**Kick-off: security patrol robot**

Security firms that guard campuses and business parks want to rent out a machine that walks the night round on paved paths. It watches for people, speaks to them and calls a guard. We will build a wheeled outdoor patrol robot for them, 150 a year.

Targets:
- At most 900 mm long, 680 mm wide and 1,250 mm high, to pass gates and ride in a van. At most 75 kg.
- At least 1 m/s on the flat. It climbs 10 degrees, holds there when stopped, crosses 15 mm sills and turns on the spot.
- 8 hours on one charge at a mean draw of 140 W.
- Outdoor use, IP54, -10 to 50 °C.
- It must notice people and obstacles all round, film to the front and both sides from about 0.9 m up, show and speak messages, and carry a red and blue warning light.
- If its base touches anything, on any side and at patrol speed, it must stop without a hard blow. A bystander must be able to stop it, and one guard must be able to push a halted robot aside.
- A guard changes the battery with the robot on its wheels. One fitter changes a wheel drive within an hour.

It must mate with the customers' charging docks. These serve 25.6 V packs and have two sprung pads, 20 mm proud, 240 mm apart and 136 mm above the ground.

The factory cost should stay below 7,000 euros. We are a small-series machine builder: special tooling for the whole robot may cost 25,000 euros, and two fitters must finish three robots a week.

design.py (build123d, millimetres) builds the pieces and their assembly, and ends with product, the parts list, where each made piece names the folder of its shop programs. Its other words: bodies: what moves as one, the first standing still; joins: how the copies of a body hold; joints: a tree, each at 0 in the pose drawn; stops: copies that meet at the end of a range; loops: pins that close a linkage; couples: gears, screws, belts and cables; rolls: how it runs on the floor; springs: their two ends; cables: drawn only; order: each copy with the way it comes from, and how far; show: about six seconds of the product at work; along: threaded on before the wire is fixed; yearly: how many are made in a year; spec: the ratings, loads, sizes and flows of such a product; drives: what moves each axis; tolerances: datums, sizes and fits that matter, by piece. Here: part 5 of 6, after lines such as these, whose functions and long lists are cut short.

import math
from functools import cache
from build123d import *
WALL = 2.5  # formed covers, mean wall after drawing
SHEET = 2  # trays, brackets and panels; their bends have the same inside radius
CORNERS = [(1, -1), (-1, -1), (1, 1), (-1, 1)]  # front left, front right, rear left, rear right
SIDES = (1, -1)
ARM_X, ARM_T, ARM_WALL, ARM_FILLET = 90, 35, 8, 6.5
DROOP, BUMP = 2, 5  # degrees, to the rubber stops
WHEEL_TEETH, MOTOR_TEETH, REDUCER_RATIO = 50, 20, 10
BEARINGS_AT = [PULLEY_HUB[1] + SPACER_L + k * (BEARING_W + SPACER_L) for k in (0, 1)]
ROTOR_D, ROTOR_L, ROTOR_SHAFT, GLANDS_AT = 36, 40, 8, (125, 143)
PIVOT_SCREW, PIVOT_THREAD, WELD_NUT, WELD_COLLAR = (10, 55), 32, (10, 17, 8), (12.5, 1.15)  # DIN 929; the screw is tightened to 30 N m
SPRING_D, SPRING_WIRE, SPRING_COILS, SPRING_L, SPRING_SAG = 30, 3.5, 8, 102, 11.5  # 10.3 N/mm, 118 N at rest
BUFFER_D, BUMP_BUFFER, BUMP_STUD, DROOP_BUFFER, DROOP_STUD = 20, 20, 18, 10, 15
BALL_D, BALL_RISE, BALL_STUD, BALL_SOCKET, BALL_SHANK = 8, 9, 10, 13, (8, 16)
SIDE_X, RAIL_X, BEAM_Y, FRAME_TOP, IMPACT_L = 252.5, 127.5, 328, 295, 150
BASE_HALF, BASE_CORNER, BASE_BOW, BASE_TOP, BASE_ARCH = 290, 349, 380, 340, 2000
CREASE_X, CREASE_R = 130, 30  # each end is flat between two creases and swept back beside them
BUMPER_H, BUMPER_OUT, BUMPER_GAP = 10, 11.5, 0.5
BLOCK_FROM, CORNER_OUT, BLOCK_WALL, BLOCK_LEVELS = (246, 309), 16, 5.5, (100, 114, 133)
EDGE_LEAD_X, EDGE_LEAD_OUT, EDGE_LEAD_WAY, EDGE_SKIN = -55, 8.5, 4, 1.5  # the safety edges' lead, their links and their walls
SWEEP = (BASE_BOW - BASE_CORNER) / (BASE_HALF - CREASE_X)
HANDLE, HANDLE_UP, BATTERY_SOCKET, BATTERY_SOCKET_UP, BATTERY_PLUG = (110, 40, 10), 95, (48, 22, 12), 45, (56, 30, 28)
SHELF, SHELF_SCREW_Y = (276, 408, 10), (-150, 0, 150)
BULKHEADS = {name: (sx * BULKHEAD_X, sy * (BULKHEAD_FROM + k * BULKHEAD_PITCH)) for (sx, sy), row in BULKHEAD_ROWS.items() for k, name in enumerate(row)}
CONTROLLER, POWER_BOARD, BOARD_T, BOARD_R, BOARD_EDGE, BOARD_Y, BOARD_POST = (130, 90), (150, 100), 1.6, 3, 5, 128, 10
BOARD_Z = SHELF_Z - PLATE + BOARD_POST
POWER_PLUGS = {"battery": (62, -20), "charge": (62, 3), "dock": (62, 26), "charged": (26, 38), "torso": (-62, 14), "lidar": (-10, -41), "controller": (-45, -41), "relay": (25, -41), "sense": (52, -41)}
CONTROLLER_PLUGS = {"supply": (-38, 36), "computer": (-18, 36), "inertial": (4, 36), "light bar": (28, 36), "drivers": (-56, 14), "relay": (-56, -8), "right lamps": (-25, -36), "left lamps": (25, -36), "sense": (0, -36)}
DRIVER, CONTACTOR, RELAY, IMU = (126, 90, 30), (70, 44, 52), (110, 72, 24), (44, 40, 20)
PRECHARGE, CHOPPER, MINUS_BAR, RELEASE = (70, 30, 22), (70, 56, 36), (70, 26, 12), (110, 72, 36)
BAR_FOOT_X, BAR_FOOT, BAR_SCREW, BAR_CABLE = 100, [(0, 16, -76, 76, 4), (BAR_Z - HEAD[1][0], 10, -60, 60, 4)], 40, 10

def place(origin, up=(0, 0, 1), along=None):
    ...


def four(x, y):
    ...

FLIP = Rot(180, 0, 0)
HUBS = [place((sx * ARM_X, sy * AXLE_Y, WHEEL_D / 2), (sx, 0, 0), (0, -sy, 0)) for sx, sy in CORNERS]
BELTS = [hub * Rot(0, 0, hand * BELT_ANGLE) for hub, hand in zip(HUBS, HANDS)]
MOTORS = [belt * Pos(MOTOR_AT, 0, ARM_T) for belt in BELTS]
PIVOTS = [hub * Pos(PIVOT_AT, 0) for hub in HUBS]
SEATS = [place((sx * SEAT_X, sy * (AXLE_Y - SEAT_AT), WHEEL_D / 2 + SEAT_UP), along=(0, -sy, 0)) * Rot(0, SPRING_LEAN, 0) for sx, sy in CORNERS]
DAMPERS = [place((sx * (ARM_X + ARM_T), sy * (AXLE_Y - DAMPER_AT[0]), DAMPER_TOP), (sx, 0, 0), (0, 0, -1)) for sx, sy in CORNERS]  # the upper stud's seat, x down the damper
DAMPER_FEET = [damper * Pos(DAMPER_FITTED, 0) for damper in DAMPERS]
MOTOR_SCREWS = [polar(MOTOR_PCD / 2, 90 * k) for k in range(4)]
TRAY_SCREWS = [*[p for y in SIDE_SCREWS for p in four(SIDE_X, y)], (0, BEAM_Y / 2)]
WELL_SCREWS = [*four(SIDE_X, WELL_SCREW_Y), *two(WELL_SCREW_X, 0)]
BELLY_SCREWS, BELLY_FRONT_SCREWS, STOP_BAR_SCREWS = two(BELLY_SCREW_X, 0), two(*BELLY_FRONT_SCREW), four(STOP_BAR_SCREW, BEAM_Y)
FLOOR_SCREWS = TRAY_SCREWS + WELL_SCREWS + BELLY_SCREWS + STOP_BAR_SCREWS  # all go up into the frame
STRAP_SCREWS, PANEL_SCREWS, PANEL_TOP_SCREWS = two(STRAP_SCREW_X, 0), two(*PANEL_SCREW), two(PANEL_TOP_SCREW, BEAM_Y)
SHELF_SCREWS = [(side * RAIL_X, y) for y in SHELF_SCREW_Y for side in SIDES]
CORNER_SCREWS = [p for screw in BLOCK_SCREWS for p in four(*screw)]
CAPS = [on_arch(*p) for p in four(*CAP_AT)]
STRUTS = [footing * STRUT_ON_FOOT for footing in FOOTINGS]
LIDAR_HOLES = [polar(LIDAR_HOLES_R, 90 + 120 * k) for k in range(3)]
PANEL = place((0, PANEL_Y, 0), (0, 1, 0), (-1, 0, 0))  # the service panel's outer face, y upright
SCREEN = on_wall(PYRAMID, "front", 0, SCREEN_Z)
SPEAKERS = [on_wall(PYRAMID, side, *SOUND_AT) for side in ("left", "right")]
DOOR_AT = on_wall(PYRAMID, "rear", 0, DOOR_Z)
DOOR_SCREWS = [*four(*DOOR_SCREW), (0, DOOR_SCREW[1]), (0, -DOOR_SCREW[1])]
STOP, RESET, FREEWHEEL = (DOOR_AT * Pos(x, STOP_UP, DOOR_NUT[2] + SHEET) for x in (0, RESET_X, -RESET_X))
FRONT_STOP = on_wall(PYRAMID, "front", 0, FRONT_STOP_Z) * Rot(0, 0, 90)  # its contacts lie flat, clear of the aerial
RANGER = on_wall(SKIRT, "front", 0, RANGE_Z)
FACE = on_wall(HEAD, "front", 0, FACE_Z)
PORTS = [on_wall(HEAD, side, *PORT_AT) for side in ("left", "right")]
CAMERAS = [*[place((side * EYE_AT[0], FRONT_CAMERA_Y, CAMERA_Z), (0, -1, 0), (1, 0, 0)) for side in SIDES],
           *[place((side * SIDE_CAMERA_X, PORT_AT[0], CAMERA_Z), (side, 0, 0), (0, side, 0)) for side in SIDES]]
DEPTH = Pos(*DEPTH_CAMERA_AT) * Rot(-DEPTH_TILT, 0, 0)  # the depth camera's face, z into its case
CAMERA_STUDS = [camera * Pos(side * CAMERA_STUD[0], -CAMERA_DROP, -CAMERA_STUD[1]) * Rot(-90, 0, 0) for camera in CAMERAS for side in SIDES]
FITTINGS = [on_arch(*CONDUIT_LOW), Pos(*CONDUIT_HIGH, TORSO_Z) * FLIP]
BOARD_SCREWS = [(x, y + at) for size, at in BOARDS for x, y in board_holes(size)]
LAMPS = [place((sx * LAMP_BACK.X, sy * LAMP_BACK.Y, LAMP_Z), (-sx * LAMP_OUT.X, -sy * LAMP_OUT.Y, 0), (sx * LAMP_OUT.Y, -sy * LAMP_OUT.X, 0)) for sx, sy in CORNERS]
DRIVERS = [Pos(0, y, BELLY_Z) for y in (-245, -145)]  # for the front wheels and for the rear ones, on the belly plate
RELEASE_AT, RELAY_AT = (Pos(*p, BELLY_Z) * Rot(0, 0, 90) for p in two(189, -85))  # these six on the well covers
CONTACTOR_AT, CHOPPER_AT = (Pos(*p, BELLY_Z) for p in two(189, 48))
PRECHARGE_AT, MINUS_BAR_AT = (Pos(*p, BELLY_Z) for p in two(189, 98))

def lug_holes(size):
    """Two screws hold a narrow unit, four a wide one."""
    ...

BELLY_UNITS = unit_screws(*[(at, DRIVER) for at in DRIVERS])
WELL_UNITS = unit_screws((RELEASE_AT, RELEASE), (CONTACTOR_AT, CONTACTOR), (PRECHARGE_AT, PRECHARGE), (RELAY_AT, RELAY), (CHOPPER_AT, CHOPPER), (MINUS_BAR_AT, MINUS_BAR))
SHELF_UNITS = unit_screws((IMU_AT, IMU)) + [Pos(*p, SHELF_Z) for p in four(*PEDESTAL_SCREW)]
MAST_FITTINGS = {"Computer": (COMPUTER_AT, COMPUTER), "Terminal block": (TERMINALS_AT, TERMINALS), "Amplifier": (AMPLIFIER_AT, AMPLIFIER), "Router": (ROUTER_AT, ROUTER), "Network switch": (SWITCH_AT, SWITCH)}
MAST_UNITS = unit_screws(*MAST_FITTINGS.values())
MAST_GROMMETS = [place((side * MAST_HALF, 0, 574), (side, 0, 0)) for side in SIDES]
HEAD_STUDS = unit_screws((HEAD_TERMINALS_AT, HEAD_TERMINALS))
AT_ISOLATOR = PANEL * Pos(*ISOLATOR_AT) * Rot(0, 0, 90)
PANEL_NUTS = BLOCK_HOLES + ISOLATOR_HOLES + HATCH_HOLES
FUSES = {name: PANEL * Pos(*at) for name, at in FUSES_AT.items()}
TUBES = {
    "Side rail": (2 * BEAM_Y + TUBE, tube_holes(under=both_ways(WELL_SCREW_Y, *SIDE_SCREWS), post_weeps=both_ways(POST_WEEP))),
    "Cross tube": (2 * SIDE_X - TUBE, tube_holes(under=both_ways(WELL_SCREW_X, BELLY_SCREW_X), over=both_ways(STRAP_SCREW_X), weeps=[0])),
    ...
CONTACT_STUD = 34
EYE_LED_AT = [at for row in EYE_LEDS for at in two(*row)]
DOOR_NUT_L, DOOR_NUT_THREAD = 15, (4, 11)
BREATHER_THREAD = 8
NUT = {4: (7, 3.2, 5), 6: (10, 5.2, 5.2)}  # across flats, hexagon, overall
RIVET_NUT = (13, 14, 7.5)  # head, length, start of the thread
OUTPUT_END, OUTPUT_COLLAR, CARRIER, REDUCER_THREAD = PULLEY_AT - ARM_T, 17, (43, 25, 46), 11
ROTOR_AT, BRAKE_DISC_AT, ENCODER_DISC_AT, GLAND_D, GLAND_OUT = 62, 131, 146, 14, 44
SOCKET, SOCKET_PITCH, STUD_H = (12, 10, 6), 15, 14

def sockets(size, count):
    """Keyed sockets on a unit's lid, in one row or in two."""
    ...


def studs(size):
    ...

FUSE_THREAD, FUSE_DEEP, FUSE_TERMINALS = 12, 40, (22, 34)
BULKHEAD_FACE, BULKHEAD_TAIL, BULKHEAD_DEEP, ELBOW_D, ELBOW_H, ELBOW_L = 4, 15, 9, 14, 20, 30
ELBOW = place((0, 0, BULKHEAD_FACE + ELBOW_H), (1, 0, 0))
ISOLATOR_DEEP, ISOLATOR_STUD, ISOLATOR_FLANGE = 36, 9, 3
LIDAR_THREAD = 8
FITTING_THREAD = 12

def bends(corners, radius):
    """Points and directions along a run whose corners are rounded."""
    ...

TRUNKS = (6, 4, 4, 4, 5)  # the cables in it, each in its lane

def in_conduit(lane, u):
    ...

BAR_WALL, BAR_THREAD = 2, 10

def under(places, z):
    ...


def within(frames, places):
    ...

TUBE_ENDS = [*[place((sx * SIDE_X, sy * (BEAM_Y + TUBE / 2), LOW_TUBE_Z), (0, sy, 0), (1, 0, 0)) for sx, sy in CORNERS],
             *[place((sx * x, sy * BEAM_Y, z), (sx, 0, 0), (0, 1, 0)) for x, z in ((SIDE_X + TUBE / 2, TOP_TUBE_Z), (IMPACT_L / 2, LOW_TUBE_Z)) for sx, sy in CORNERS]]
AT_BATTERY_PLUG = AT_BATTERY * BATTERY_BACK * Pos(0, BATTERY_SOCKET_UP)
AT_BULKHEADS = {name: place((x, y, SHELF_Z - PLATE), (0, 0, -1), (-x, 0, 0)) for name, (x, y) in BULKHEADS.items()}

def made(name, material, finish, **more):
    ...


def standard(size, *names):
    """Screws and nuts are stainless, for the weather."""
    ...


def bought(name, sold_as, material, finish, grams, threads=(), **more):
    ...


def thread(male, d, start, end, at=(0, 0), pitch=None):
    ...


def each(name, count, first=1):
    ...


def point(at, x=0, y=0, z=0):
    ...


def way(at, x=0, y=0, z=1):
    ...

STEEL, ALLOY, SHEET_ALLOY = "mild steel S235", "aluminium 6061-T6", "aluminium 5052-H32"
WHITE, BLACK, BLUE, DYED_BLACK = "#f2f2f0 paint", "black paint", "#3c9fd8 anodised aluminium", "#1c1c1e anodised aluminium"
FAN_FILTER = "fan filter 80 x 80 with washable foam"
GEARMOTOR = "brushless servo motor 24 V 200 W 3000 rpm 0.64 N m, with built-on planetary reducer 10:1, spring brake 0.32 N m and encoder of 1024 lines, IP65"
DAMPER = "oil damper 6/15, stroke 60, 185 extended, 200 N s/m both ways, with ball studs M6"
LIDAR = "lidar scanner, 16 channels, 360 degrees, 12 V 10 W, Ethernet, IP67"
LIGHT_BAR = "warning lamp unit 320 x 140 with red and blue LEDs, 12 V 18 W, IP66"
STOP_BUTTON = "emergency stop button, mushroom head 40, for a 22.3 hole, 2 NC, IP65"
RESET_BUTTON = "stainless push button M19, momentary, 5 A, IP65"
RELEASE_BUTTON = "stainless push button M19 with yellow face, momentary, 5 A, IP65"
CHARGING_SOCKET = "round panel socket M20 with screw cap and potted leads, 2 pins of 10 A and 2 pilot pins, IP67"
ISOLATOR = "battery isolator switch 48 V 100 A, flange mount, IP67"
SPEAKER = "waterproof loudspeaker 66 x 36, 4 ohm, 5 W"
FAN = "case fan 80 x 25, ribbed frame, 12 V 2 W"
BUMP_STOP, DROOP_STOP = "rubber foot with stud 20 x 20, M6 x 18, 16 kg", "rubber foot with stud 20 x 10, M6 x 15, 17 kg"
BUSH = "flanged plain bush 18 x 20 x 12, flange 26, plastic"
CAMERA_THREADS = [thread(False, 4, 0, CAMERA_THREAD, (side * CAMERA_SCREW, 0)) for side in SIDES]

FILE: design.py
PIECES = {name: entry for piece in [
    *[made(name, STEEL, WHITE) for name in (*TUBES, "Pivot bracket", "Spring plate", "Damper lug", "Shell tab", "Strut pad")],
    made("Chassis tray", SHEET_ALLOY, BLACK),
    made("Battery strap", STEEL, BLACK),
    made("Spring guide", "acetal (POM)", "black plastic"),
    made("Spring", "spring steel", "black paint"),
    *[made(name, ALLOY, DYED_BLACK) for name in ("Swing arm", "Mirrored swing arm", "Bearing housing", "Wheel rim", "Stop bar", "Shell cap")],
    made("Skid bar", ALLOY, "anodised aluminium"),
    *[made(name, SHEET_ALLOY, DYED_BLACK) for name in ("Belt cover", "Well cover", "Belly plate", "Battery tray", "Lidar plate")],
    made("Axle", "stainless steel 420", "stainless steel"),
    made("Axle spacer", STEEL, "blackened steel"),
    *[made(name, "stainless steel 304", "stainless steel") for name in ("Wheel washer", "Pivot sleeve")],
    made("Tyre", "rubber NR", "black rubber"),
    *[made(name, "foam", "black foam") for name in ("Battery pad", "Bay gasket", "Screen gasket", "Glass gasket", "Door gasket", "Neck gasket")],
    made("Contact block", "acetal (POM)", "black plastic"),
    made("Charging contact", "brass C360", "nickel", threads=[thread(True, 6, -CONTACT_STUD, -2)]),
    *[made(name, SHEET_ALLOY, "aluminium") for name in ("Electronics tray", "Lidar pedestal", "Torso frame", "Torso top plate", "Neck column", "Camera plate", "Camera bracket", "Stop plate")],
    *[made(name, "FR4", "green") for name in ("Controller board", "Power board")],
    *[made(name, "ASA", WHITE) for name in ("Base shell", "Deck", "Skirt", "Torso floor", "Pyramid cover", "Neck cover", "Head floor", "Head shell", "Face plate", "Strut cover")],
    made("Head post", "ASA", "white plastic"),
    *[made(name, "resin", "#b4b6e4 plastic") for name in ("Corner lens", "Mirrored corner lens")],
    *[made(name, "PA12", "black plastic") for name in ("Bumper corner", "Mirrored bumper corner", "Eye bezel", "Depth camera holder")],
    made("Light bar foot", "PA12", "white plastic"),
    *[made(name, ALLOY, BLUE) for name in ("Strut", "Foot cap")],
    made("Strut foot", "stainless steel 304", "stainless steel"),
    *[made(name, ALLOY, WHITE) for name in ("Foot sleeve", "Port bezel")],
    *[made(name, SHEET_ALLOY, WHITE) for name in ("Torso plate", "Torso door", "Service panel", "Battery hatch")],
    made("Skirt post", ALLOY, "aluminium"),
    made("Screen bezel", ALLOY, "#77787c anodised aluminium"),
    standard("ISO7380 M3x8", "Board screw"),
    standard("ISO7380 M4x8", "Belt cover screw", "Inner well screw, thread lock", "Unit screw", "Panel screw", "Isolator screw", "Pedestal screw", "Bumper corner screw", "Lidar screw", "Filter screw",
             "Torso frame screw", "Torso unit screw", "Top plate screw", "Hatch screw, thread lock", "Column screw", "Camera plate screw", "Camera screw"),
    standard("ISO7380 M4x12", "Skid screw", "Skirt post screw", "Door screw", "Pyramid screw", "Head screw"),
    standard("ISO7380 M4x20", "Contact block screw"),
    standard("ISO7380 M4x30", "Fan screw"),
    standard("ISO7380 M5x12", "Pulley screw, thread lock"),
    standard("ISO7380 M5x35", "Light bar screw"),
    standard("ISO7380 M6x20", "Tray screw, thread lock", "Outer well screw, thread lock", "Belly screw, thread lock", "Panel top screw"),
    standard("ISO7380 M6x30", "Stop bar screw, thread lock"),
    standard("ISO7380 M8x16", "Axle screw, thread lock"),
    standard("ISO7380 M8x35", "Foot screw, thread lock"),
    standard("ISO4762 M4x12", "Housing screw, thread lock"),
    standard("ISO4762 M5x16", "Motor screw, thread lock"),
    standard("ISO4762 M6x8", "Battery tray screw, thread lock"),
    standard("ISO4762 M6x12", "Strut screw, thread lock"),
    standard("ISO4762 M6x16", "Guide screw", "Shell cap screw", "Torso plate screw, thread lock"),
    standard("ISO4762 M6x20", "Strap screw", "Electronics tray screw"),
    standard("ISO4762 M8x16", "Wheel screw, thread lock"),
    standard("ISO10511 M4", "Camera nut"),
    standard("ISO7089 M5", "Motor washer"),
    standard("ISO7089 M6", "Contact washer"),
    standard("CLINCH M6", "Battery tray nut"),
    standard("CLINCH M4", "Tray nut", "Unit nut", "Panel nut", "Electronics tray nut", "Pedestal nut", "Torso frame nut", "Top plate nut", "Column nut"),
    standard("STANDOFF M3x10", "Board standoff"),
    standard("STANDOFF M4x8", "Top plate standoff"),
    standard("STUD M4x12", "Camera stud"),
    standard("INSERT M4x8", "Head post insert"),
    standard("ISO2338 5x14", "Foot dowel"),
    standard("BEARING 6004", *[f"{end} bearing {race} ring" for end in ("Inboard", "Outboard") for race in ("outer", "inner")]),
    {"Eye LED": {"bought": "LED 5", "finish": "clear"}},
    bought("Rivet nut", "blind rivet nut M6, flat head, sheet 0.5-3, steel", "steel", "zinc steel", 4, [thread(False, 6, -RIVET_NUT[2], -RIVET_NUT[1])]),
    bought("Door nut", "closed blind rivet nut M4, flat sealing head, sheet 2-4, aluminium, for plastics", "aluminium", "aluminium", 0.8, [thread(False, 4, *[-z for z in DOOR_NUT_THREAD])]),
    *[bought(name, f"sealing screw M{d} x {length}, button head with O-ring, A2", "stainless steel 304", "stainless steel", grams, [thread(True, d, 0, -length)])
      for name, d, length, grams in (("Bezel screw", 3, 8, 0.6), ("Lidar plate screw", 4, 12, 1.6))],
    bought("Breather", "screw-in membrane vent M12 x 1.5, IP68", "PA6", "black plastic", 2, [thread(True, 12, 0, -BREATHER_THREAD, pitch=1.5)]),
    bought("Gland lock nut", "lock nut M12 x 1.5, polyamide", "PA6", "light grey plastic", 1, [thread(False, 12, 0, 5, pitch=1.5)]),
    bought("Bulkhead socket", "panel socket M12, coded for its lead (L for power, 16 A), thread M16 x 1.5, with leads, IP67", "brass", "nickel", 16,
           [thread(True, 16, 0, -BULKHEAD_TAIL, pitch=1.5), thread(False, 12, BULKHEAD_FACE, BULKHEAD_FACE - BULKHEAD_DEEP, pitch=1)]),
    bought("Bulkhead nut", "lock nut M16 x 1.5, brass", "brass", "nickel", 3, [thread(False, 16, 0, 3, pitch=1.5)]),
    bought("Bulkhead plug", "angled cable plug M12, moulded on its lead, IP67", "TPU", "black plastic", 14, [thread(True, 12, BULKHEAD_FACE, BULKHEAD_FACE - BULKHEAD_DEEP + 0.5, pitch=1)]),
    bought("Drain valve", "push-in duckbill drain valve for an 8 mm hole, 3 mm panel", "rubber", "black rubber", 0.5, flexible=True),
    bought("Tube plug", "tube end plug for tube 25 x 25 x 1-2.5", "polyethylene", "black plastic", 3.7),
    *[bought(name, f"flanged compression limiter for M4, 7 x {length}, flange 12, A2", "stainless steel 304", "stainless steel", grams) for name, length, grams in (("Cover sleeve", WALL, 1.1), ("Skirt sleeve", WALL + SHEET, 1.4))],
    bought("Pyramid washer", "large washer M4, 12 x 1, ISO 7093, A2", "stainless steel 304", "stainless steel", 0.8),
    bought("Torso plate washer", "large washer M6, 18 x 1.6, ISO 7093, A2", "stainless steel 304", "stainless steel", 2.8),
    bought("Thumb screw", "knurled thumb screw M6 x 12, with collar, head 24 x 15, with locking patch, A2", "stainless steel 304", "stainless steel", 28, [thread(True, 6, 0, -12)]),
    bought("Pivot nut", "hexagon weld nut M10, DIN 929", "steel", WHITE, 10, [thread(False, 10, -WELD_COLLAR[1], WELD_NUT[2])]),
    bought("Damper stud", DAMPER, "steel", "zinc steel", 6, [thread(True, 6, 0, -BALL_STUD)]),
    bought("Damper tube", DAMPER, "steel", BLACK, 52),
    bought("Damper rod", DAMPER, "steel", "chrome", 27),
    bought("Pivot screw", "socket head cap screw M10 x 55, ISO 4762, A2-70, with thread-locking patch", "stainless steel 304", "stainless steel", 45, [thread(True, 10, PIVOT_THREAD - PIVOT_SCREW[1], -PIVOT_SCREW[1])]),
    *[bought(name, BUSH, "plastic", "grey plastic", 1.4) for name in ("Outer pivot bush", "Inner pivot bush")],
    *[bought(f"{name} stud", sold_as, "zinc steel", "zinc steel", 6.4, [thread(True, 6, 0, length)]) for name, sold_as, length in (("Bump stop", BUMP_STOP, BUMP_STUD), ("Droop stop", DROOP_STOP, DROOP_STUD))],
    bought("Bump stop rubber", BUMP_STOP, "rubber", "black rubber", 5.9),
    bought("Droop stop rubber", DROOP_STOP, "rubber", "black rubber", 2.9),
    bought("Housing circlip", "bore circlip DIN 472 42 x 1.75, groove 44.5 x 1.85", "spring steel", "blackened steel", 5.4, flexible=True),
    bought("Axle seal", "rotary shaft seal 25 x 35 x 7, type A, nbr", "rubber", "black rubber", 7),
    bought("Axle key", "feather key 6 x 6 x 25, DIN 6885 A", "steel C45", "steel", 6.7),
    bought("Motor key", "feather key 5 x 5 x 16, DIN 6885 A", "steel C45", "steel", 2.9),
    bought("Wheel pulley", "timing pulley HTD 5M, 50 teeth, 15 mm belt, webbed, with hub, bore 20 with keyway", "aluminium", "aluminium", 160),
    bought("Motor pulley", "timing pulley HTD 5M, 20 teeth, 15 mm belt, bore 14 with keyway", "steel", "blackened steel", 82),
    bought("Pulley washer", "large washer M5, 20 x 1.5, steel", "steel", "zinc steel", 3.4),
    bought("Belt", "timing belt HTD 5M, high-torque grade, 15 wide, endless, 475 long, 95 teeth", "rubber", "black rubber", 27),
    bought("Reducer housing", GEARMOTOR, "steel", "steel", 520, [thread(False, 5, 0, REDUCER_THREAD, at) for at in MOTOR_SCREWS]),
    bought("Reducer output", GEARMOTOR, "steel", "steel", 270, [thread(False, 5, OUTPUT_END + 0.3, OUTPUT_END + 14)]),
    bought("Motor housing", GEARMOTOR, "aluminium", BLACK, 120),
    bought("Motor stator", GEARMOTOR, "electrical steel and copper", "copper", 470),
    bought("Motor rotor", GEARMOTOR, "steel and magnets", "steel", 340),
    bought("Motor brake", GEARMOTOR, "steel", "zinc steel", 230),
    bought("Brake disc", GEARMOTOR, "friction lining", "grey", 15),
    bought("Motor encoder", GEARMOTOR, "FR4", "green", 10),
    bought("Encoder disc", GEARMOTOR, "glass", "clear", 2),
    bought("Motor cap", GEARMOTOR, "aluminium", BLACK, 60),
    # The room round the wheels is wet and drains downward: its units are sealed ones. Their studs wear rubber boots, which are left off
    bought("Battery", "lithium iron phosphate battery 25.6 V 50 Ah, slide-in case with handle and socket, protection board (BMS) with charge counter and CAN, 80 A peak, IP65", "ABS", "#2a4a80 plastic", 10500),
    bought("Battery plug", "latching battery plug, 2 poles of 100 A and 4 signal pins, IP67", "PA6", "grey plastic", 70),
    bought("Motor driver", "dual brushless motor driver 18 to 36 V, 2 x 25 A peak, CAN, encoder inputs, two-channel safe torque off, brake outputs with release input, IP65", "aluminium", "black anodised aluminium", 420),
    bought("Contactor", "DC contactor 48 V 100 A, coil 9 to 36 V with suppressor and mirror contact, IP67", "PA6", "black plastic", 300),
    bought("Precharge unit", "contactor precharge unit 24 V, 22 ohm, with fused leads, potted, IP67", "PA6", "black plastic", 60),
    bought("Brake chopper", "shunt regulator 30.5 V with built-in resistor, 100 W on a cooling plate, 800 W peak, IP65", "aluminium", "black anodised aluminium", 240),
    bought("Minus bar", "bus bar 100 A with two studs M6", "PA6", "black plastic", 60),
    bought("Brake release unit", "brake release unit 24 V 1.5 A, with its own trickle-charged NiMH pack for 20 minutes, IP65", "PA6", "grey plastic", 380),
    *[bought(f"{name} fuse", f"cartridge fuse {amperes} A DC in a panel holder with screw cap, IP67", "PA6", "black plastic", 45, [thread(True, 22, 0, -FUSE_THREAD, pitch=1.5)])
      for name, amperes in (("Main", 60), ("Charge", 10), ("Supply", 15))],
    bought("Fuse holder nut", "lock nut M22 x 1.5, polyamide", "PA6", "black plastic", 2, [thread(False, 22, 0, 5, pitch=1.5)]),
    bought("Safety relay", "two-channel safety relay 18 to 32 V for stop button, reset, safety edges and an interlock, three safe outputs, IP65", "PA6", "yellow plastic", 200),
    bought("Contact nut", "hexagon nut M6, ISO 4032, nickel-plated brass", "brass", "nickel", 2.5, [thread(False, 6, 0, NUT[6][2])]),
    bought("Contact spring washer", "spring lock washer M6, DIN 127 B, 6.1 x 11.8 x 1.6, A2", "stainless steel 304", "stainless steel", 0.9),
    bought("Contact lug", "ring terminal M6 for 2.5 mm2, tinned copper, crimped on its lead", "copper", "nickel", 1.6),
    bought("Charging socket", CHARGING_SOCKET, "zinc alloy", "nickel", 19, [thread(True, 20, 0, 13, pitch=1)]),
    bought("Charging socket nut", CHARGING_SOCKET, "brass", "nickel", 2.4, [thread(False, 20, 0, 2, pitch=1)]),
    bought("Charging socket cap", CHARGING_SOCKET, "PA6", "black plastic", 2.3, [thread(False, 20, 5, 13, pitch=1)]),
    bought("Isolator", ISOLATOR, "PA6", "black plastic", 100),
    bought("Isolator knob", ISOLATOR, "PA6", "red plastic", 7),
    bought("Grommet", "rubber grommet for a 30 mm hole, 30 x 24, 2 mm panel", "rubber", "black rubber", 4.2, flexible=True),
    bought("Neck grommet", "rubber grommet for a 40 mm hole, 40 x 32, 3 mm panel", "rubber", "black rubber", 7, flexible=True),
    bought("Inertial sensor", "inertial measurement unit, 6 axes, 5 V 0.3 W, serial", "aluminium", "red anodised aluminium", 60),
    bought("Corner LED module", "blue LED module 12 V 0.7 W, sealed", "PVC", "white plastic", 4),
    bought("Side safety edge", "pressure-sensitive safety edge 11 x 10, 616 long, with a lead at each end", "rubber EPDM", "black rubber", 60),
    bought("End safety edge", "pressure-sensitive safety edge 11 x 10, 494 long, with a lead at each end", "rubber EPDM", "black rubber", 48),
    *[bought(name, f"pressure-sensitive safety edge 10.5 x 14, bent for a {hand} corner, 110 long, with a lead at each end", "rubber EPDM", "black rubber", 14)
      for name, hand in (("Corner safety edge", "left"), ("Mirrored corner safety edge", "right"))],
    *[bought(f"{name} seal", f"self-adhesive soft EPDM foam tape {size}", "foam", "white foam", grams) for name, size, grams in (("Skirt", "4 x 1.5", 1.5), ("Pyramid", "5 x 6", 6), ("Head", "5 x 3", 3))],
    bought("Conduit seal", "slit sealing insert 20 x 12 for five cables", "rubber", "black rubber", 3),
    *[bought(f"{name} cable tie", "cable tie 4.8 x 300, UV-stable", "PA6", "black plastic", 1.5, flexible=True) for name in ("Lower", "Upper")],
    bought("Deck seal", "self-adhesive soft EPDM foam tape 8 x 3", "foam", "white foam", 2.5),
    bought("Lidar base", LIDAR, "aluminium", "aluminium", 480, [thread(False, 4, 0, LIDAR_THREAD, at) for at in LIDAR_HOLES]),
    bought("Lidar window", LIDAR, "PC", "#14356e plastic", 50),
    bought("Lidar cap", LIDAR, "aluminium", "aluminium", 310),
    bought("Conduit fitting", "straight conduit fitting M25 x 1.5, IP66", "PA6", "black plastic", 16, [thread(True, 25, 0, -FITTING_THREAD, pitch=1.5)]),
    bought("Conduit lock nut", "lock nut M25 x 1.5, polyamide", "PA6", "black plastic", 3, [thread(False, 25, 0, 6, pitch=1.5)]),
    bought("Conduit", "flexible corrugated conduit 25 x 20, polyamide, UV-stable", "PA6", "black plastic", 35, flexible=True),
    bought("Computer", "fanless industrial computer 9 to 36 V, 25 W", "aluminium", "dark grey paint", 1100),
    bought("Amplifier", "audio amplifier 12 V 2 x 5 W with microphone input", "aluminium", BLACK, 90),
    bought("Router", "4G and Wi-Fi router, PoE 4 W", "ABS", "grey plastic", 150),
    bought("Aerial", "self-adhesive 4G and Wi-Fi aerial with lead", "ABS", "black plastic", 20),
    bought("Network switch", "Ethernet switch, 7 ports with PoE, 9 to 36 V, 3 W", "steel", BLACK, 280),
    bought("Terminal block", "pluggable distribution block, 7 ways, 24 V and 12 V, 10 A", "PA6", "grey plastic", 70),
    bought("Head terminal block", "pluggable through block, 2 ways of 3 poles, 5 A", "PA6", "grey plastic", 15),
    bought("Fan filter frame", FAN_FILTER, "PP", "black plastic", 7),
    bought("Fan filter", FAN_FILTER, "foam", "black foam", 1),
    bought("Vent filter", "open-cell filter mat 3 mm, cut to size", "foam", "black foam", 2),
    bought("Fan frame", FAN, "PBT", "black plastic", 43.5),
    bought("Fan rotor", FAN, "PBT", "dark grey plastic", 30),
    bought("Microphone", "waterproof electret microphone 9.7 mm with leads", "aluminium", "aluminium", 0.6),
    bought("Range sensor", "ultrasonic range sensor 5 V 0.1 W, two transducers, IP67", "ABS", "black plastic", 25),
    bought("Display", "touch display 7 inch, 12 V 6 W, front IP65", "glass", "#c4c6ce paint", 380),
    bought("Speaker frame", SPEAKER, "zinc steel", "black paint", 135),
    bought("Speaker cone", SPEAKER, "PP", "black plastic", 2.2, flexible=True),
    bought("Emergency stop body", STOP_BUTTON, "PA6", "yellow plastic", 14, [thread(True, 22, -0.5, -13, pitch=1.5)]),
    bought("Emergency stop button", STOP_BUTTON, "PA6", "red plastic", 14),
    bought("Emergency stop nut", STOP_BUTTON, "PA6", "grey plastic", 4, [thread(False, 22, 0, 6, pitch=1.5)]),
    bought("Emergency stop contacts", STOP_BUTTON, "PA6", "grey plastic", 28),
    bought("Reset button", RESET_BUTTON, "stainless steel 304", "stainless steel", 25, [thread(True, 19, 0, -16, pitch=1)]),
    bought("Reset button nut", RESET_BUTTON, "brass", "nickel", 4.2, [thread(False, 19, 0, 3, pitch=1)]),
    bought("Release button", RELEASE_BUTTON, "stainless steel 304", "stainless steel", 25, [thread(True, 19, 0, -16, pitch=1)]),
    bought("Release button nut", RELEASE_BUTTON, "brass", "nickel", 4.2, [thread(False, 19, 0, 3, pitch=1)]),
    bought("Thermal camera", "thermal network camera 256 x 192, PoE 3 W, with lamp output", "aluminium", BLACK, 170, CAMERA_THREADS),
    bought("Camera", "network camera 4 MP, PoE 3 W, with lamp output", "aluminium", BLACK, 150, CAMERA_THREADS),
    bought("Depth camera", "time-of-flight depth camera, 940 nm for sunlight, 56 x 44 degrees, 0.1 to 4 m, USB, 5 V 2 W, front IP65", "aluminium", BLACK, 25),
    bought("Thermal window", "germanium window 36 x 2, coated", "germanium", "black", 11),
    bought("Front window", "tinted glass window 36 x 2", "glass", "black", 5),
    bought("Port window", "tinted glass window 56 x 2", "glass", "black", 12),
    bought("Light bar base", LIGHT_BAR, "PC", "light grey plastic", 260, [thread(False, 5, 0, BAR_THREAD, at) for at in four(BAR_FOOT_X, BAR_SCREW)]),
    bought("Light bar lamps", LIGHT_BAR, "aluminium", "chrome", 220),
    bought("Red light bar lens", LIGHT_BAR, "PC", "#c81e32 plastic", 59),
    bought("Blue light bar lens", LIGHT_BAR, "PC", "#1e50c8 plastic", 59),
    bought("Light bar divider", LIGHT_BAR, "PC", "clear", 6),
    *[bought(f"{side} light bar end", LIGHT_BAR, "PC", "clear", 24) for side in ("Left", "Right")],
] for name, entry in piece.items()}

CORNER_NAMES = ("front left", "front right", "rear left", "rear right")
ARMS = ("Swing arm-1", "Mirrored swing arm-1", "Mirrored swing arm-2", "Swing arm-2")
LENSES = ("Mirrored corner lens-1", "Corner lens-1", "Corner lens-2", "Mirrored corner lens-2")
BLOCKS = ("Mirrored bumper corner-1", "Bumper corner-1", "Bumper corner-2", "Mirrored bumper corner-2")
CORNER_EDGES = ("Mirrored corner safety edge-1", "Corner safety edge-1", "Corner safety edge-2", "Mirrored corner safety edge-2")
MOTOR_CASE = ("Reducer housing", "Motor housing", "Motor stator", "Motor brake", "Motor encoder", "Motor cap")
MOTOR_ROTOR = ("Motor rotor", "Brake disc", "Encoder disc")
FROM_ABOVE, FROM_BELOW = [0, 0, 1], [0, 0, -1]


def of(k, *names):
    """The copies at corner k of pieces that each corner has once."""
    return [f"{name}-{k + 1}" for name in names]


def share(k, name, count):
    return each(name, count, k * count + 1)


def joined(kind, host, copies):
    return [[copy, host, kind] for copy in copies]


def put(copies, way_in=FROM_ABOVE, travel=40):
    return {"put": [copies] if isinstance(copies, str) else list(copies), "from": way_in, "travel": travel}


def group(name, *steps):
    return {"group": name, "steps": list(steps)}


def back(at):
    return way(at, z=-1)


def tube_over(x, y):
    """The tube that a screw under the tray goes into."""
    if abs(x) == SIDE_X:
        return f"Side rail-{1 if x > 0 else 2}"
    if abs(y) == BEAM_Y:
        return f"Impact beam-{1 if y < 0 else 2}"
    return "Battery rail-1" if y else "Cross tube-1"


# The fan's rotor, the lidar's head and the switches move inside their own units and have no joint here
BODIES, JOINS, JOINTS, LOOPS, COUPLES, STOPS, SPRINGS, DRIVES = {"frame": ["Chassis tray-1"]}, [], [], [], [], [], [], []
for k, (corner, (sx, sy)) in enumerate(zip(CORNER_NAMES, CORNERS)):
    arm, wheel, output, rotor, damper, rod = (f"{corner} {link}" for link in ("arm", "wheel", "output", "rotor", "damper", "damper rod"))
    BODIES[arm] = [ARMS[k], *of(k, "Outer pivot bush", "Inner pivot bush", "Bump stop stud", "Bump stop rubber", "Bearing housing", "Inboard bearing outer ring", "Outboard bearing outer ring",
                                "Housing circlip", "Axle seal", "Belt", "Belt cover", *MOTOR_CASE), *[copy for name in ("Housing screw, thread lock", "Motor washer", "Motor screw, thread lock") for copy in share(k, name, 4)],
                    *share(k, "Belt cover screw", 6), *of(k + 4, "Damper stud")]
    BODIES[wheel] = [*of(k, "Axle", "Inboard bearing inner ring", "Outboard bearing inner ring", "Axle spacer", "Axle key", "Wheel pulley", "Axle screw, thread lock", "Wheel rim", "Tyre", "Wheel washer", "Wheel screw, thread lock"),
                     *of(k + 4, "Axle spacer", "Axle key", "Wheel washer")]
    BODIES[output] = of(k, "Reducer output", "Motor key", "Motor pulley", "Pulley washer", "Pulley screw, thread lock")
    BODIES[rotor] = of(k, *MOTOR_ROTOR)
    BODIES[damper], BODIES[rod] = of(k, "Damper tube"), of(k, "Damper rod")
    JOINTS += [
        {"name": f"{corner} suspension", "type": "hinge", "on": "frame", "moves": arm, "at": point(PIVOTS[k], z=ARM_T / 2), "axis": [sy, 0, 0], "range": [-DROOP, BUMP]},
        {"name": wheel, "type": "hinge", "on": arm, "moves": wheel, "at": point(HUBS[k], z=BEARINGS_AT[1]), "axis": [1, 0, 0]},
        {"name": output, "type": "hinge", "on": arm, "moves": output, "at": point(MOTORS[k]), "axis": [1, 0, 0]},
        {"name": rotor, "type": "hinge", "on": arm, "moves": rotor, "at": point(MOTORS[k], z=ROTOR_AT), "axis": [1, 0, 0]},
        {"name": damper, "type": "hinge", "on": "frame", "moves": damper, "at": point(DAMPERS[k], z=BALL_RISE), "axis": [1, 0, 0]},
        {"name": rod, "type": "slide", "on": damper, "moves": rod, "at": point(DAMPER_FEET[k], z=BALL_RISE), "axis": [0, 0, 1]},
    ]
    LOOPS.append({"between": [rod, arm], "at": point(DAMPER_FEET[k], z=BALL_RISE), "axis": [1, 0, 0]})
    COUPLES += [{"follows": output, "drive": wheel, "between": of(k, "Motor pulley", "Wheel pulley"), "belt": f"Belt-{k + 1}"},
                {"follows": rotor, "drive": output, "ratio": REDUCER_RATIO, "between": of(k, "Motor rotor", "Reducer output"), "unit": True}]
    STOPS += [{"joint": f"{corner} suspension", "at": BUMP, "between": of(k, "Bump stop rubber", "Spring guide")},
              {"joint": f"{corner} suspension", "at": -DROOP, "between": [ARMS[k], *of(k, "Droop stop rubber")]}]
    SPRINGS.append({"copy": f"Spring-{k + 1}", "from": [arm, point(SEATS[k])], "to": ["frame", point(SEATS[k], z=SPRING_L)]})
    # 0.64 N m at 3000 rpm, through 10:1 and the belt's 2.5:1 at 90 %: 1.1 m/s
    DRIVES.append({"joint": wheel, "by": of(k, "Motor stator", "Motor rotor"), "rated": 14.4, "peak": 28, "speed": 720, "brake": True})
    side, end = k % 2 + 1, k // 2 + 1
    JOINS += [
        [*of(k, "Pivot nut"), f"Pivot bracket-{side}", "weld"],
        *joined("weld", f"Frame post-{k + 1}", [f"Side rail-{side}", f"Top beam-{end}"]),
        *joined("weld", f"Top beam-{end}", [f"Top rail-{side}", f"Strut pad-{k + 1}"]),
        *joined("weld", f"Top rail-{side}", of(k, "Shell tab", "Spring plate", "Damper lug")),
        *[[*of(k + 4 * n, "Tube plug"), tube, "press"] for n, tube in enumerate((f"Side rail-{side}", f"Top beam-{end}", f"Impact beam-{end}"))],  # their ribs are left off
        *joined("press", ARMS[k], of(k, "Outer pivot bush", "Inner pivot bush")),
        *joined("press", f"Bearing housing-{k + 1}", of(k, "Axle seal")),
        *joined("press", f"Axle-{k + 1}", of(k, "Inboard bearing inner ring", "Outboard bearing inner ring")),
        [*of(k, "Tyre", "Wheel rim"), "overmould"],
        [*of(k, "Foot dowel", "Strut pad"), "press"],
        [*of(k, "Strut cover", "Strut"), "glue"],
        *joined("glue", LENSES[k], ["Base shell-1", *of(k, "Corner LED module")]),
        [CORNER_EDGES[k], BLOCKS[k], "glue"],
        [*of(k, "Cover sleeve"), "Pyramid cover-1", "press"],
        [*of(k + 4, "Cover sleeve"), "Head floor-1", "press"],
        [*of(k, "Head post insert", "Head post"), "press"],  # knurled, and melted in with a hot tip
        [*of(k, "Head post"), "Head shell-1", "glue"],
    ]
for k in range(2):
    JOINS += [
        *joined("weld", "Cross tube-1", of(k, "Side rail", "Pivot bracket")),
        *joined("glue", "Base shell-1", of(k, "Deck seal")),
        *joined("snap", "Electronics tray-1", of(k, "Drain valve")),
        *joined("glue", "Head shell-1", of(k, "Light bar foot")),  # bedded in sealant; the light bar's screws hold them
        *joined("glue", "Chassis tray-1", of(k, "Side safety edge", "End safety edge")),
        *joined("glue", f"Eye bezel-{k + 1}", ["Face plate-1", ("Thermal window-1", "Front window-1")[k], *share(k, "Eye LED", len(EYE_LED_AT))]),
        *joined("glue", f"Port bezel-{k + 1}", ["Head shell-1", *of(k, "Port window")]),
        *joined("glue", "Pyramid cover-1", of(k, "Speaker frame")),
        *joined("snap", "Torso frame-1", of(k, "Grommet")),
        *joined("snap", ("Torso top plate-1", "Camera plate-1")[k], of(k, "Neck grommet")),
        *joined("snap", "Conduit-1", of(k, "Conduit fitting")),
    ]
JOINS += [*joined("weld", "Frame post-5", ["Impact beam-1", "Top beam-1"]), *joined("weld", "Battery rail-1", ["Impact beam-2", "Cross tube-1"]), ["Battery plug-1", "Battery-1", "snap"]]
RIVETED = [*[tube_over(*p) for p in STRAP_SCREWS], *each("Top rail", 2) * len(SHELF_SCREW_Y), *["Top beam-2"] * len(PANEL_TOP_SCREWS), *[tube_over(*p) for p in FLOOR_SCREWS]]
RIVET_NUTS = each("Rivet nut", len(RIVETED))
# Blind rivet nuts are upset into a bulge behind the wall, which is left off
JOINS += [[nut, tube, "crimp"] for nut, tube in zip(RIVET_NUTS, RIVETED)] + joined("crimp", "Pyramid cover-1", each("Door nut", len(DOOR_SCREWS)))
CLINCHED = {  # the sheet flows into an undercut under each nut's knurl, which is drawn plain
    "Chassis tray-1": each("Tray nut", len(CORNER_SCREWS + BELLY_FRONT_SCREWS)),
    **{f"Well cover-{k + 1}": share(k, "Unit nut", len(WELL_UNITS) // 2) for k in range(2)},
    "Belly plate-1": each("Unit nut", len(BELLY_UNITS), len(WELL_UNITS) + 1),
    "Battery tray-1": each("Battery tray nut", 4),
    "Service panel-1": each("Panel nut", len(PANEL_NUTS + PANEL_SCREWS)),
    "Electronics tray-1": each("Electronics tray nut", len(SHELF_UNITS)) + each("Board standoff", len(BOARD_SCREWS)),
    "Lidar pedestal-1": each("Pedestal nut", 4),
    "Torso frame-1": each("Torso frame nut", len(MAST_UNITS) + 8),
    "Torso top plate-1": each("Top plate nut", 4) + each("Top plate standoff", 4),
    "Neck column-1": each("Column nut", 4),
    "Camera plate-1": each("Camera stud", len(CAMERA_STUDS + HEAD_STUDS)),
}
JOINS += [join for sheet, copies in CLINCHED.items() for join in joined("press", sheet, copies)]
JOINS += [[*pair, "glue"] for pair in (("Battery pad-1", "Battery strap-1"), ("Bay gasket-1", "Electronics tray-1"), ("Microphone-1", "Torso plate-1"),
                                       ("Skirt seal-1", "Torso plate-1"), ("Pyramid seal-1", "Torso floor-1"), ("Head seal-1", "Head shell-1"), ("Aerial-1", "Torso floor-1"),
                                       ("Vent filter-1", "Torso plate-1"), ("Range sensor-1", "Skirt-1"), ("Screen gasket-1", "Pyramid cover-1"), ("Stop plate-1", "Pyramid cover-1"), ("Door gasket-1", "Torso door-1"),
                                       ("Glass gasket-1", "Screen bezel-1"), ("Neck gasket-1", "Pyramid cover-1"), ("Neck cover-1", "Head floor-1"), ("Face plate-1", "Head shell-1"),
                                       ("Depth camera holder-1", "Head floor-1"), ("Depth camera-1", "Depth camera holder-1"))]
JOINS += joined("glue", "Lidar plate-1", ["Deck-1", "Lidar base-1"])  # bedded in silicone, which peels off for a change; screws hold both
JOINS += [["Conduit seal-1", "Conduit fitting-2", "press"], *joined("tie", "Strut-4", ["Lower cable tie-1", "Upper cable tie-1"])]
DRIVE_DROP, DRIVE_SHIFT = 32, 48  # a drive leaves its fork and spring downward, then moves inward until its motor clears the side rail


def drive_steps(k):
    """One corner's hub, gearmotor and swing arm, built on the bench and hung in the frame."""
    sx, corner = CORNERS[k][0], CORNER_NAMES[k]
    outboard, inboard, keyway = way(HUBS[k]), back(HUBS[k]), way(BELTS[k], 1, 0, 0)
    return [
        group(f"{corner} axle",  # the bearings are pressed on by their inner rings
              put(of(k, "Axle")), put(of(k, "Outboard bearing outer ring", "Outboard bearing inner ring"), inboard, 80),
              put(of(k, "Axle spacer"), inboard, 70), put(of(k, "Inboard bearing outer ring", "Inboard bearing inner ring"), inboard, 60)),
        group(f"{corner} hub",
              put(of(k, "Bearing housing")), put(f"@{corner} axle", inboard, 100), put(of(k, "Housing circlip"), inboard), put(of(k, "Axle seal"), outboard, 50),
              put(of(k + 4, "Axle spacer"), inboard), put(of(k + 4, "Axle key"), keyway), {"put": of(k, "Axle key"), "path": [way(BELTS[k], 5, 0, 0), way(BELTS[k], z=-40)]}),
        group(f"{corner} gearmotor", put(of(k, *MOTOR_CASE, *MOTOR_ROTOR, "Reducer output")), put(of(k, "Motor key"), keyway)),
        group(f"{corner} wheel", put(of(k, "Wheel rim")), put(of(k, "Tyre"), outboard, 60)),  # the tyre is cured on the rim, not pushed on
        group(f"{corner} drive",
              put(ARMS[k]), put(of(k, "Outer pivot bush"), outboard), put(of(k, "Inner pivot bush"), inboard), put(of(k, "Pivot sleeve"), outboard, 50), put(of(k, "Bump stop stud", "Bump stop rubber"), way(SEATS[k])),
              put(f"@{corner} hub", outboard, 60), put(share(k, "Housing screw, thread lock", 4), outboard, 60),
              put(f"@{corner} gearmotor", outboard, 60), put(share(k, "Motor washer", 4), inboard, 60), put(share(k, "Motor screw, thread lock", 4), inboard, 60),
              put(of(k, "Wheel pulley", "Motor pulley"), inboard), put(of(k, "Pulley washer") + of(k + 4, "Wheel washer"), inboard), put(of(k, "Pulley screw, thread lock", "Axle screw, thread lock"), inboard),
              {"put": of(k, "Belt"), "in_place": "wound"},  # it is laid round the small pulley and slid onto the large one, and the gearmotor is slid out to tension it
              put(of(k, "Belt cover"), inboard), put(share(k, "Belt cover screw", 6), inboard),
              put(f"@{corner} wheel", outboard, 80), put(of(k, "Wheel washer"), outboard), put(of(k, "Wheel screw, thread lock"), outboard)),
        {"put": [f"@{corner} drive"], "path": [[0, 0, -DRIVE_DROP], [-DRIVE_SHIFT * sx, 0, 0], [0, 0, -200]]}, put(of(k, "Pivot screw"), outboard, 70),
        {"put": of(k, "Damper stud", "Damper tube", "Damper rod") + of(k + 4, "Damper stud"), "path": [[(BALL_STUD + 1) * sx, 0, 0], [0, 0, -260]]},
    ]


def strut_steps(k):
    return [group(f"{CORNER_NAMES[k]} strut", put(of(k, "Strut")), put(of(k, "Strut foot"), back(STRUTS[k])), put(share(k, "Strut screw, thread lock", 2), way(STRUTS[k])), put(of(k, "Strut cover"), way(STRUTS[k]))),
            put(f"@{CORNER_NAMES[k]} strut"), put(of(k, "Foot sleeve")), put(of(k, "Foot cap"), travel=25), put(of(k, "Foot screw, thread lock"), travel=45)]


def camera_steps(k):
    camera = "Thermal camera-1" if k == 0 else f"Camera-{k}"
    return [group(f"camera {k + 1}", put(camera), put(of(k, "Camera bracket"), back(CAMERAS[k])), put(share(k, "Camera screw", 2), back(CAMERAS[k]))), put(f"@camera {k + 1}", travel=80)]


def one_by_one(name, places, first=1, travel=20):
    """Each copy goes in along its own axis."""
    return [put(copy, way(at), travel) for copy, at in zip(each(name, len(places), first), places)]


def mast_unit_steps():
    steps, first = [], 1
    for name, (at, size) in MAST_FITTINGS.items():
        count = len(lug_holes(size))
        steps = [put(each("Torso frame nut", count, first), back(at), 20), *steps, put(f"{name}-1", REAR, 200), put(each("Torso unit screw", count, first), way(at), 20)]
        first += count
    return steps


REAR = way(PANEL)
TOP_NUTS = len(STRAP_SCREWS + SHELF_SCREWS + PANEL_TOP_SCREWS)
WELL_FITTINGS = (["Brake release unit-1", "Contactor-1", "Precharge unit-1"], ["Safety relay-1", "Brake chopper-1", "Minus bar-1"])
ORDER = [
    put("Cross tube-1"), put(["Battery rail-1", *each("Side rail", 2)]),
    put(each("Frame post", 4), travel=60), put(each("Top beam", 2)), put(each("Top rail", 2)), put(each("Strut pad", 4) + each("Shell tab", 4), travel=80),
    put(["Frame post-5", *each("Pivot bracket", 2), *each("Spring plate", 4), *each("Damper lug", 4)], FROM_BELOW), put(each("Impact beam", 2), FROM_BELOW), *one_by_one("Pivot nut", under(PIVOTS, 0)),
    put(RIVET_NUTS[:TOP_NUTS]), put(RIVET_NUTS[TOP_NUTS:], FROM_BELOW), *one_by_one("Tube plug", TUBE_ENDS), put(each("Foot dowel", 4)),
    put(each("Spring guide", 4), FROM_BELOW, 200), put(each("Guide screw", 4), travel=60),
    group("service panel",
          put("Service panel-1"), put(each("Panel nut", len(PANEL_NUTS)), back(PANEL)), put(each("Panel nut", 2, len(PANEL_NUTS) + 1), travel=10),
          put(each("Contact block", 2), REAR), put(each("Contact block screw", 4) + each("Charging contact", 2), REAR), put(each("Contact washer", 2), back(PANEL)),
          *[put(each(f"Contact {name}", 2, first), back(PANEL)) for name, first in (("spring washer", 1), ("nut", 1), ("lug", 1), ("spring washer", 3), ("nut", 3))],
          put([f"{name} fuse-1" for name in FUSES], REAR, 60), put(each("Fuse holder nut", len(FUSES)), back(PANEL), 60),
          put("Charging socket-1", back(PANEL)), put("Charging socket nut-1", REAR), put("Charging socket cap-1", REAR), put(["Isolator-1", "Isolator knob-1"], REAR, 70), put(each("Isolator screw", 2), REAR)),
    group("tray", put("Chassis tray-1"), put(CLINCHED["Chassis tray-1"]), put("Skid bar-1", FROM_BELOW), put(each("Skid screw", 3))),
    put("@tray", FROM_BELOW, 200), put(each("Tray screw, thread lock", len(TRAY_SCREWS)), FROM_BELOW),
    put("@service panel", REAR, 80), put(each("Panel screw", 2), FROM_BELOW), put(each("Panel top screw", 2)),
    group("strap", put("Battery strap-1"), put("Battery pad-1", FROM_BELOW, 140)), put("@strap", travel=220), put(each("Strap screw", 2), travel=220),
    group("pedestal", put("Lidar pedestal-1"), put(each("Pedestal nut", 4), FROM_BELOW, 120)),
    group("electronics",
          put("Electronics tray-1"), put(CLINCHED["Electronics tray-1"], FROM_BELOW), put([*each("Bulkhead socket", len(BULKHEADS)), "Breather-1"], FROM_BELOW),
          put([*each("Bulkhead nut", len(BULKHEADS)), "Gland lock nut-1", *each("Drain valve", 2)]),
          put(["Bay gasket-1", "Controller board-1", "Power board-1", "Inertial sensor-1"]),
          put(each("Board screw", len(BOARD_SCREWS)) + each("Pedestal screw", 2)), put("@pedestal", travel=60), put(each("Pedestal screw", 4, 3), travel=120)),
    put("@electronics", travel=60), put(each("Electronics tray screw", len(SHELF_SCREWS)), travel=130), put(each("Bulkhead plug", len(BULKHEADS)), FROM_BELOW),
    *[group(f"{CORNER_NAMES[k]} lamp", put(LENSES[k]), put(of(k, "Corner LED module"), way(LAMPS[k]))) for k in range(4)],
    group("shell",
          put("Base shell-1"), *[put(f"@{corner} lamp", [sx, sy, 0], 60) for corner, (sx, sy) in zip(CORNER_NAMES, CORNERS)], put(each("Deck seal", 2)),
          put("Conduit fitting-1", way(FITTINGS[0])), put("Conduit lock nut-1", back(FITTINGS[0]), 30)),
    put("@shell", travel=320), *one_by_one("Shell cap", CAPS), *one_by_one("Shell cap screw", CAPS, travel=30),
    *[put(block, [sx, sy, 0]) for block, (sx, sy) in zip(BLOCKS, CORNERS)], put(each("Bumper corner screw", len(CORNER_SCREWS)), FROM_BELOW, 20),
    *[put(edge, [sx, sy, 0]) for edge, (sx, sy) in zip(CORNER_EDGES, CORNERS)],
    *[put(of(k, "Side safety edge"), [side, 0, 0]) for k, side in enumerate(SIDES)], *[put(of(k, "End safety edge"), [0, -side, 0]) for k, side in enumerate(SIDES)],
    # Springs, drives and the covers with their units go in from below, with the shell on, and come out the same way
    *one_by_one("Spring", under(SEATS, 0), travel=200), *[step for k in range(4) for step in drive_steps(k)],
    *[group(f"stop bar {k + 1}", put(of(k, "Stop bar")), *[put(of(2 * k + n, "Droop stop stud", "Droop stop rubber")) for n in range(2)]) for k in range(2)],
    group("battery tray", put("Battery tray-1"), put(each("Battery tray nut", 2)), put(each("Battery tray nut", 2, 3), FROM_BELOW)),
    {"put": ["@battery tray"], "path": [[0, 0, 6], [0, 480, 0]]}, put(each("Battery tray screw, thread lock", 2), FROM_BELOW),
    *[group(f"well cover {k + 1}", put(of(k, "Well cover")), put(CLINCHED[f"Well cover-{k + 1}"], FROM_BELOW), put(units), put(share(k, "Unit screw", 2 * len(units)))) for k, units in enumerate(WELL_FITTINGS)],
    group("belly plate", put("Belly plate-1"), put(CLINCHED["Belly plate-1"], FROM_BELOW), put(each("Motor driver", 2)), put(each("Unit screw", len(BELLY_UNITS), len(WELL_UNITS) + 1))),
    *[put(f"@{cover}", FROM_BELOW, 100) for cover in ("well cover 1", "well cover 2", "belly plate")],
    put(each("Outer well screw, thread lock", len(WELL_SCREWS)) + each("Belly screw, thread lock", 2) + each("Inner well screw, thread lock", 2), FROM_BELOW),
    put("@stop bar 1", FROM_BELOW), put("@stop bar 2", FROM_BELOW), put(each("Stop bar screw, thread lock", len(STOP_BAR_SCREWS)), FROM_BELOW),
    put("Battery-1", REAR, 480), put(each("Thumb screw", 2), travel=20), put("Battery plug-1", REAR, 120), put("Battery hatch-1", REAR), put(each("Hatch screw, thread lock", 4), REAR),
    group("lidar", put(["Lidar base-1", "Lidar window-1", "Lidar cap-1"]), put("Lidar plate-1", FROM_BELOW), put(each("Lidar screw", 3), FROM_BELOW)),
    put("Deck-1", travel=100), put("@lidar"), put(each("Lidar plate screw", 4), travel=100),
    *[step for k in range(4) for step in strut_steps(k)],

    group("torso frame", put("Torso frame-1"), put(each("Torso frame nut", 4, len(MAST_UNITS) + 1), travel=20), put(each("Torso frame nut", 4, len(MAST_UNITS) + 5), FROM_BELOW, 20), *one_by_one("Grommet", MAST_GROMMETS), *mast_unit_steps()),
    group("top plate", put("Torso top plate-1"), put(CLINCHED["Torso top plate-1"], FROM_BELOW), put("Neck grommet-1")),
    group("torso",
          put("Torso plate-1"), put("Skirt seal-1"), put(["Vent filter-1", "Microphone-1", *each("Skirt post", 4)]), put(["Fan frame-1", "Fan rotor-1"]), put(each("Fan screw", 2)), put("@torso frame", travel=120),
          put(["Fan filter frame-1", "Fan filter-1"], FROM_BELOW), put([*each("Filter screw", 2), *each("Skirt post screw", 4), *each("Torso frame screw", 4), "Conduit fitting-2"], FROM_BELOW),
          put("Conduit lock nut-2", travel=30),
          put("@top plate"), put(each("Top plate screw", 4))),
    put("Conduit-1", way(FITTINGS[0])), put("@torso", travel=60), put(["Conduit seal-1", *each("Torso plate washer", 8)]), put(each("Torso plate screw, thread lock", 8)),
    {"put": ["Lower cable tie-1", "Upper cable tie-1"], "in_place": "tied"},
    group("skirt", put("Skirt-1"), put("Range sensor-1", back(RANGER), 30)),
    put("@skirt", travel=320), put("Torso floor-1", travel=220), put(["Pyramid seal-1", "Aerial-1", *each("Skirt sleeve", 4)], travel=220), put(each("Skirt post screw", 4, 5)),
    group("bezel", put("Screen bezel-1"), put("Glass gasket-1", back(SCREEN))),
    group("pyramid",
          put("Pyramid cover-1"), put(each("Cover sleeve", 4), FROM_BELOW), put("Screen gasket-1", way(SCREEN)), put("Display-1", way(SCREEN)), put("@bezel", way(SCREEN)), put(each("Bezel screw", 4), back(SCREEN), 15),
          *[put(of(k, "Speaker frame", "Speaker cone"), back(at), 20) for k, at in enumerate(SPEAKERS)], put(each("Door nut", len(DOOR_SCREWS)), way(DOOR_AT)),
          put("Stop plate-1", back(FRONT_STOP), 30), put(["Emergency stop body-2", "Emergency stop button-2"], way(FRONT_STOP)),
          put("Emergency stop nut-2", back(FRONT_STOP), 20), put("Emergency stop contacts-2", back(FRONT_STOP), 20)),
    group("door",
          put("Torso door-1"), put("Door gasket-1", back(DOOR_AT)),
          put(["Emergency stop body-1", "Emergency stop button-1"], way(STOP)), put("Emergency stop nut-1", back(STOP), 20), put("Emergency stop contacts-1", back(STOP), 20),
          put(["Reset button-1", "Release button-1"], way(RESET)), put(["Reset button nut-1", "Release button nut-1"], back(RESET))),
    put("@pyramid", travel=220), put(each("Pyramid washer", 4)), put(each("Pyramid screw", 4)), put("@door", way(DOOR_AT), 80), put(each("Door screw", len(DOOR_SCREWS)), way(DOOR_AT)),
    group("column", put("Neck column-1"), put(each("Column nut", 4), FROM_BELOW, 90)),
    put("@column"), put(each("Column screw", 4), travel=100), put("Neck gasket-1", travel=100),
    group("neck", put("Head floor-1"), put(["Neck cover-1", *each("Cover sleeve", 4, 5)], FROM_BELOW), put("Depth camera holder-1"), put("Depth camera-1", way(DEPTH))), put("@neck", travel=100),
    group("cameras", put("Camera plate-1"), put(CLINCHED["Camera plate-1"], FROM_BELOW), put(["Neck grommet-2", "Head terminal block-1"]), *[step for k in range(4) for step in camera_steps(k)], put(each("Camera nut", len(CAMERA_STUDS + HEAD_STUDS)), travel=20)),
    put("@cameras"), put(each("Camera plate screw", 4), travel=100),
    *[group(f"eye {k + 1}", put(of(k, "Eye bezel")), put(window, way(FACE)), put(share(k, "Eye LED", len(EYE_LED_AT)), back(FACE))) for k, window in enumerate(("Thermal window-1", "Front window-1"))],
    group("face", put("Face plate-1"), put("@eye 1", back(FACE)), put("@eye 2", back(FACE))),
    *[group(f"post {k + 1}", put(of(k, "Head post")), put(of(k, "Head post insert"), FROM_BELOW)) for k in range(4)],
    group("head",
          put("Head shell-1"), {"put": ["@face"], "path": [[0, 20, -1], [0, 0, -140]]}, *[put(f"@post {k + 1}", FROM_BELOW, 140) for k in range(4)], put("Head seal-1", FROM_BELOW),
          *one_by_one("Port bezel", PORTS), *one_by_one("Port window", PORTS), put(each("Light bar foot", 2)),
          put(["Light bar base-1", "Light bar lamps-1", "Red light bar lens-1", "Light bar divider-1", "Blue light bar lens-1", "Left light bar end-1", "Right light bar end-1"]),
          put(each("Light bar screw", 4), FROM_BELOW, 170)),
    put("@head", travel=120), put(each("Head screw", 4), FROM_BELOW, 20),
]


CABLE_BEND = 3.5  # diameters
TRUNK_LEADS = (50, 58)  # straight runs from the conduit's ends


def out_of(at, length):
    """A plug, and the straight run that leaves it."""
    return [at.position, (at * Pos(0, 0, length)).position]


def into(at, length):
    return out_of(at, length)[::-1]


def plugs(at, size, count):
    return [at * Pos(*socket) for socket in sockets(size, count)]


def board_plugs(places, y):
    return {name: Pos(x, y + along, BOARD_Z + BOARD_T) for name, (x, along) in places.items()}


def lead(d, colour, run, moves=()):
    """The first two points may ride on another body."""
    return {"d": d, "finish": f"{colour} rubber", "through": [[moves if moves and k < 2 else "frame", [round(v, 1) for v in at], [round(v, 3) for v in ahead]] for k, (at, ahead) in enumerate(run)]}


def cable(d, colour, *corners, radius=None, moves=()):
    return lead(d, colour, bends(corners, radius or CABLE_BEND * d), moves)


def pair(d, *corners):
    """Both leads of a part, side by side; the jacket round them is left off"""
    return [cable(d, colour, *[Vector(corner) + Vector(1, 1, 1) * 0.4 * side * d for corner in corners]) for colour, side in zip(("red", "black"), SIDES)]


def trunk(lane, below, above):
    """A cable from the base, through the conduit, into the torso; its small upper plug is drawn through first."""
    d, (low, rise), (high, top) = TRUNKS[lane], in_conduit(lane, 0), in_conduit(lane, 1)
    inside = [in_conduit(lane, k / 16) for k in range(1, 16)]
    return lead(d, "grey", bends([*below, low - rise * TRUNK_LEADS[0], low], CABLE_BEND * d) + inside + bends([high, high + top * TRUNK_LEADS[1], *above], CABLE_BEND * d))


def dry(name):
    """A bulkhead socket's leads, in the dry bay."""
    return AT_BULKHEADS[name] * Pos(0, 0, -BULKHEAD_TAIL) * FLIP


def wet(name):
    """The outlet of the plug under a bulkhead socket."""
    return AT_BULKHEADS[name] * ELBOW * Pos(0, 0, ELBOW_L)


def stud_points(at, size):
    return [(at * Pos(*stud)).position for stud in studs(size)]


def edge_links(sx, sy):
    """From a corner's safety edge into the side's and into the end's."""
    (x, y), z = BLOCK_FROM, BLOCK_LEVELS[0] + BUMPER_H / 2
    side = [(sx * (BASE_HALF + EDGE_LEAD_OUT), sy * (y + step), z) for step in (8, -8)]
    end = [(sx * (x + step), sy * (BASE_BOW + EDGE_LEAD_OUT - SWEEP * (x + step - CREASE_X)), z) for step in (8, -8)]
    return [side] if (sx, sy) == CORNERS[1] else [side, end]  # the chain ends at the front right


POWER, CONTROL = board_plugs(POWER_PLUGS, BOARD_Y), board_plugs(CONTROLLER_PLUGS, -BOARD_Y)
PLUS, MINUS, BATTERY_DATA = (AT_BATTERY_PLUG * place((x * BATTERY_PLUG[0] / 2, y * BATTERY_PLUG[1] / 2, 20), (x, y, 0)) for x, y in ((-1, 0), (1, 0), (0, 1)))
(MAIN_OUT, MAIN_IN), (CHARGE_OUT, CHARGE_IN), (SUPPLY_IN, SUPPLY_OUT) = ([(at * Pos(0, 0, -z)).position for z in FUSE_TERMINALS] for at in FUSES.values())
(SWITCHED, LIVE), (DUMP_MINUS, DUMP_PLUS), (GROUND_IN, GROUND_OUT) = stud_points(CONTACTOR_AT, CONTACTOR), stud_points(CHOPPER_AT, CHOPPER), stud_points(MINUS_BAR_AT, MINUS_BAR)
ISOLATOR_IN, ISOLATOR_OUT = ((AT_ISOLATOR * Pos(side * ISOLATOR_STUD, 0, -ISOLATOR_DEEP - STUD_H / 2)).position for side in SIDES)
FRONT, BACK = (plugs(at, DRIVER, 10) for at in DRIVERS)  # minus, safe torque off, CAN in, brake release, plus; right motor and encoder, CAN out, left encoder and motor
MOTOR_LEADS, ENCODER_LEADS = (within(MOTORS, [place((GLAND_OUT, 0, z), (1, 0, 0))]) for z in GLANDS_AT)
SAFETY = plugs(RELAY_AT, RELAY, 9)  # edges, front and rear driver, release unit, precharge; status, supply, stop loop, charging socket
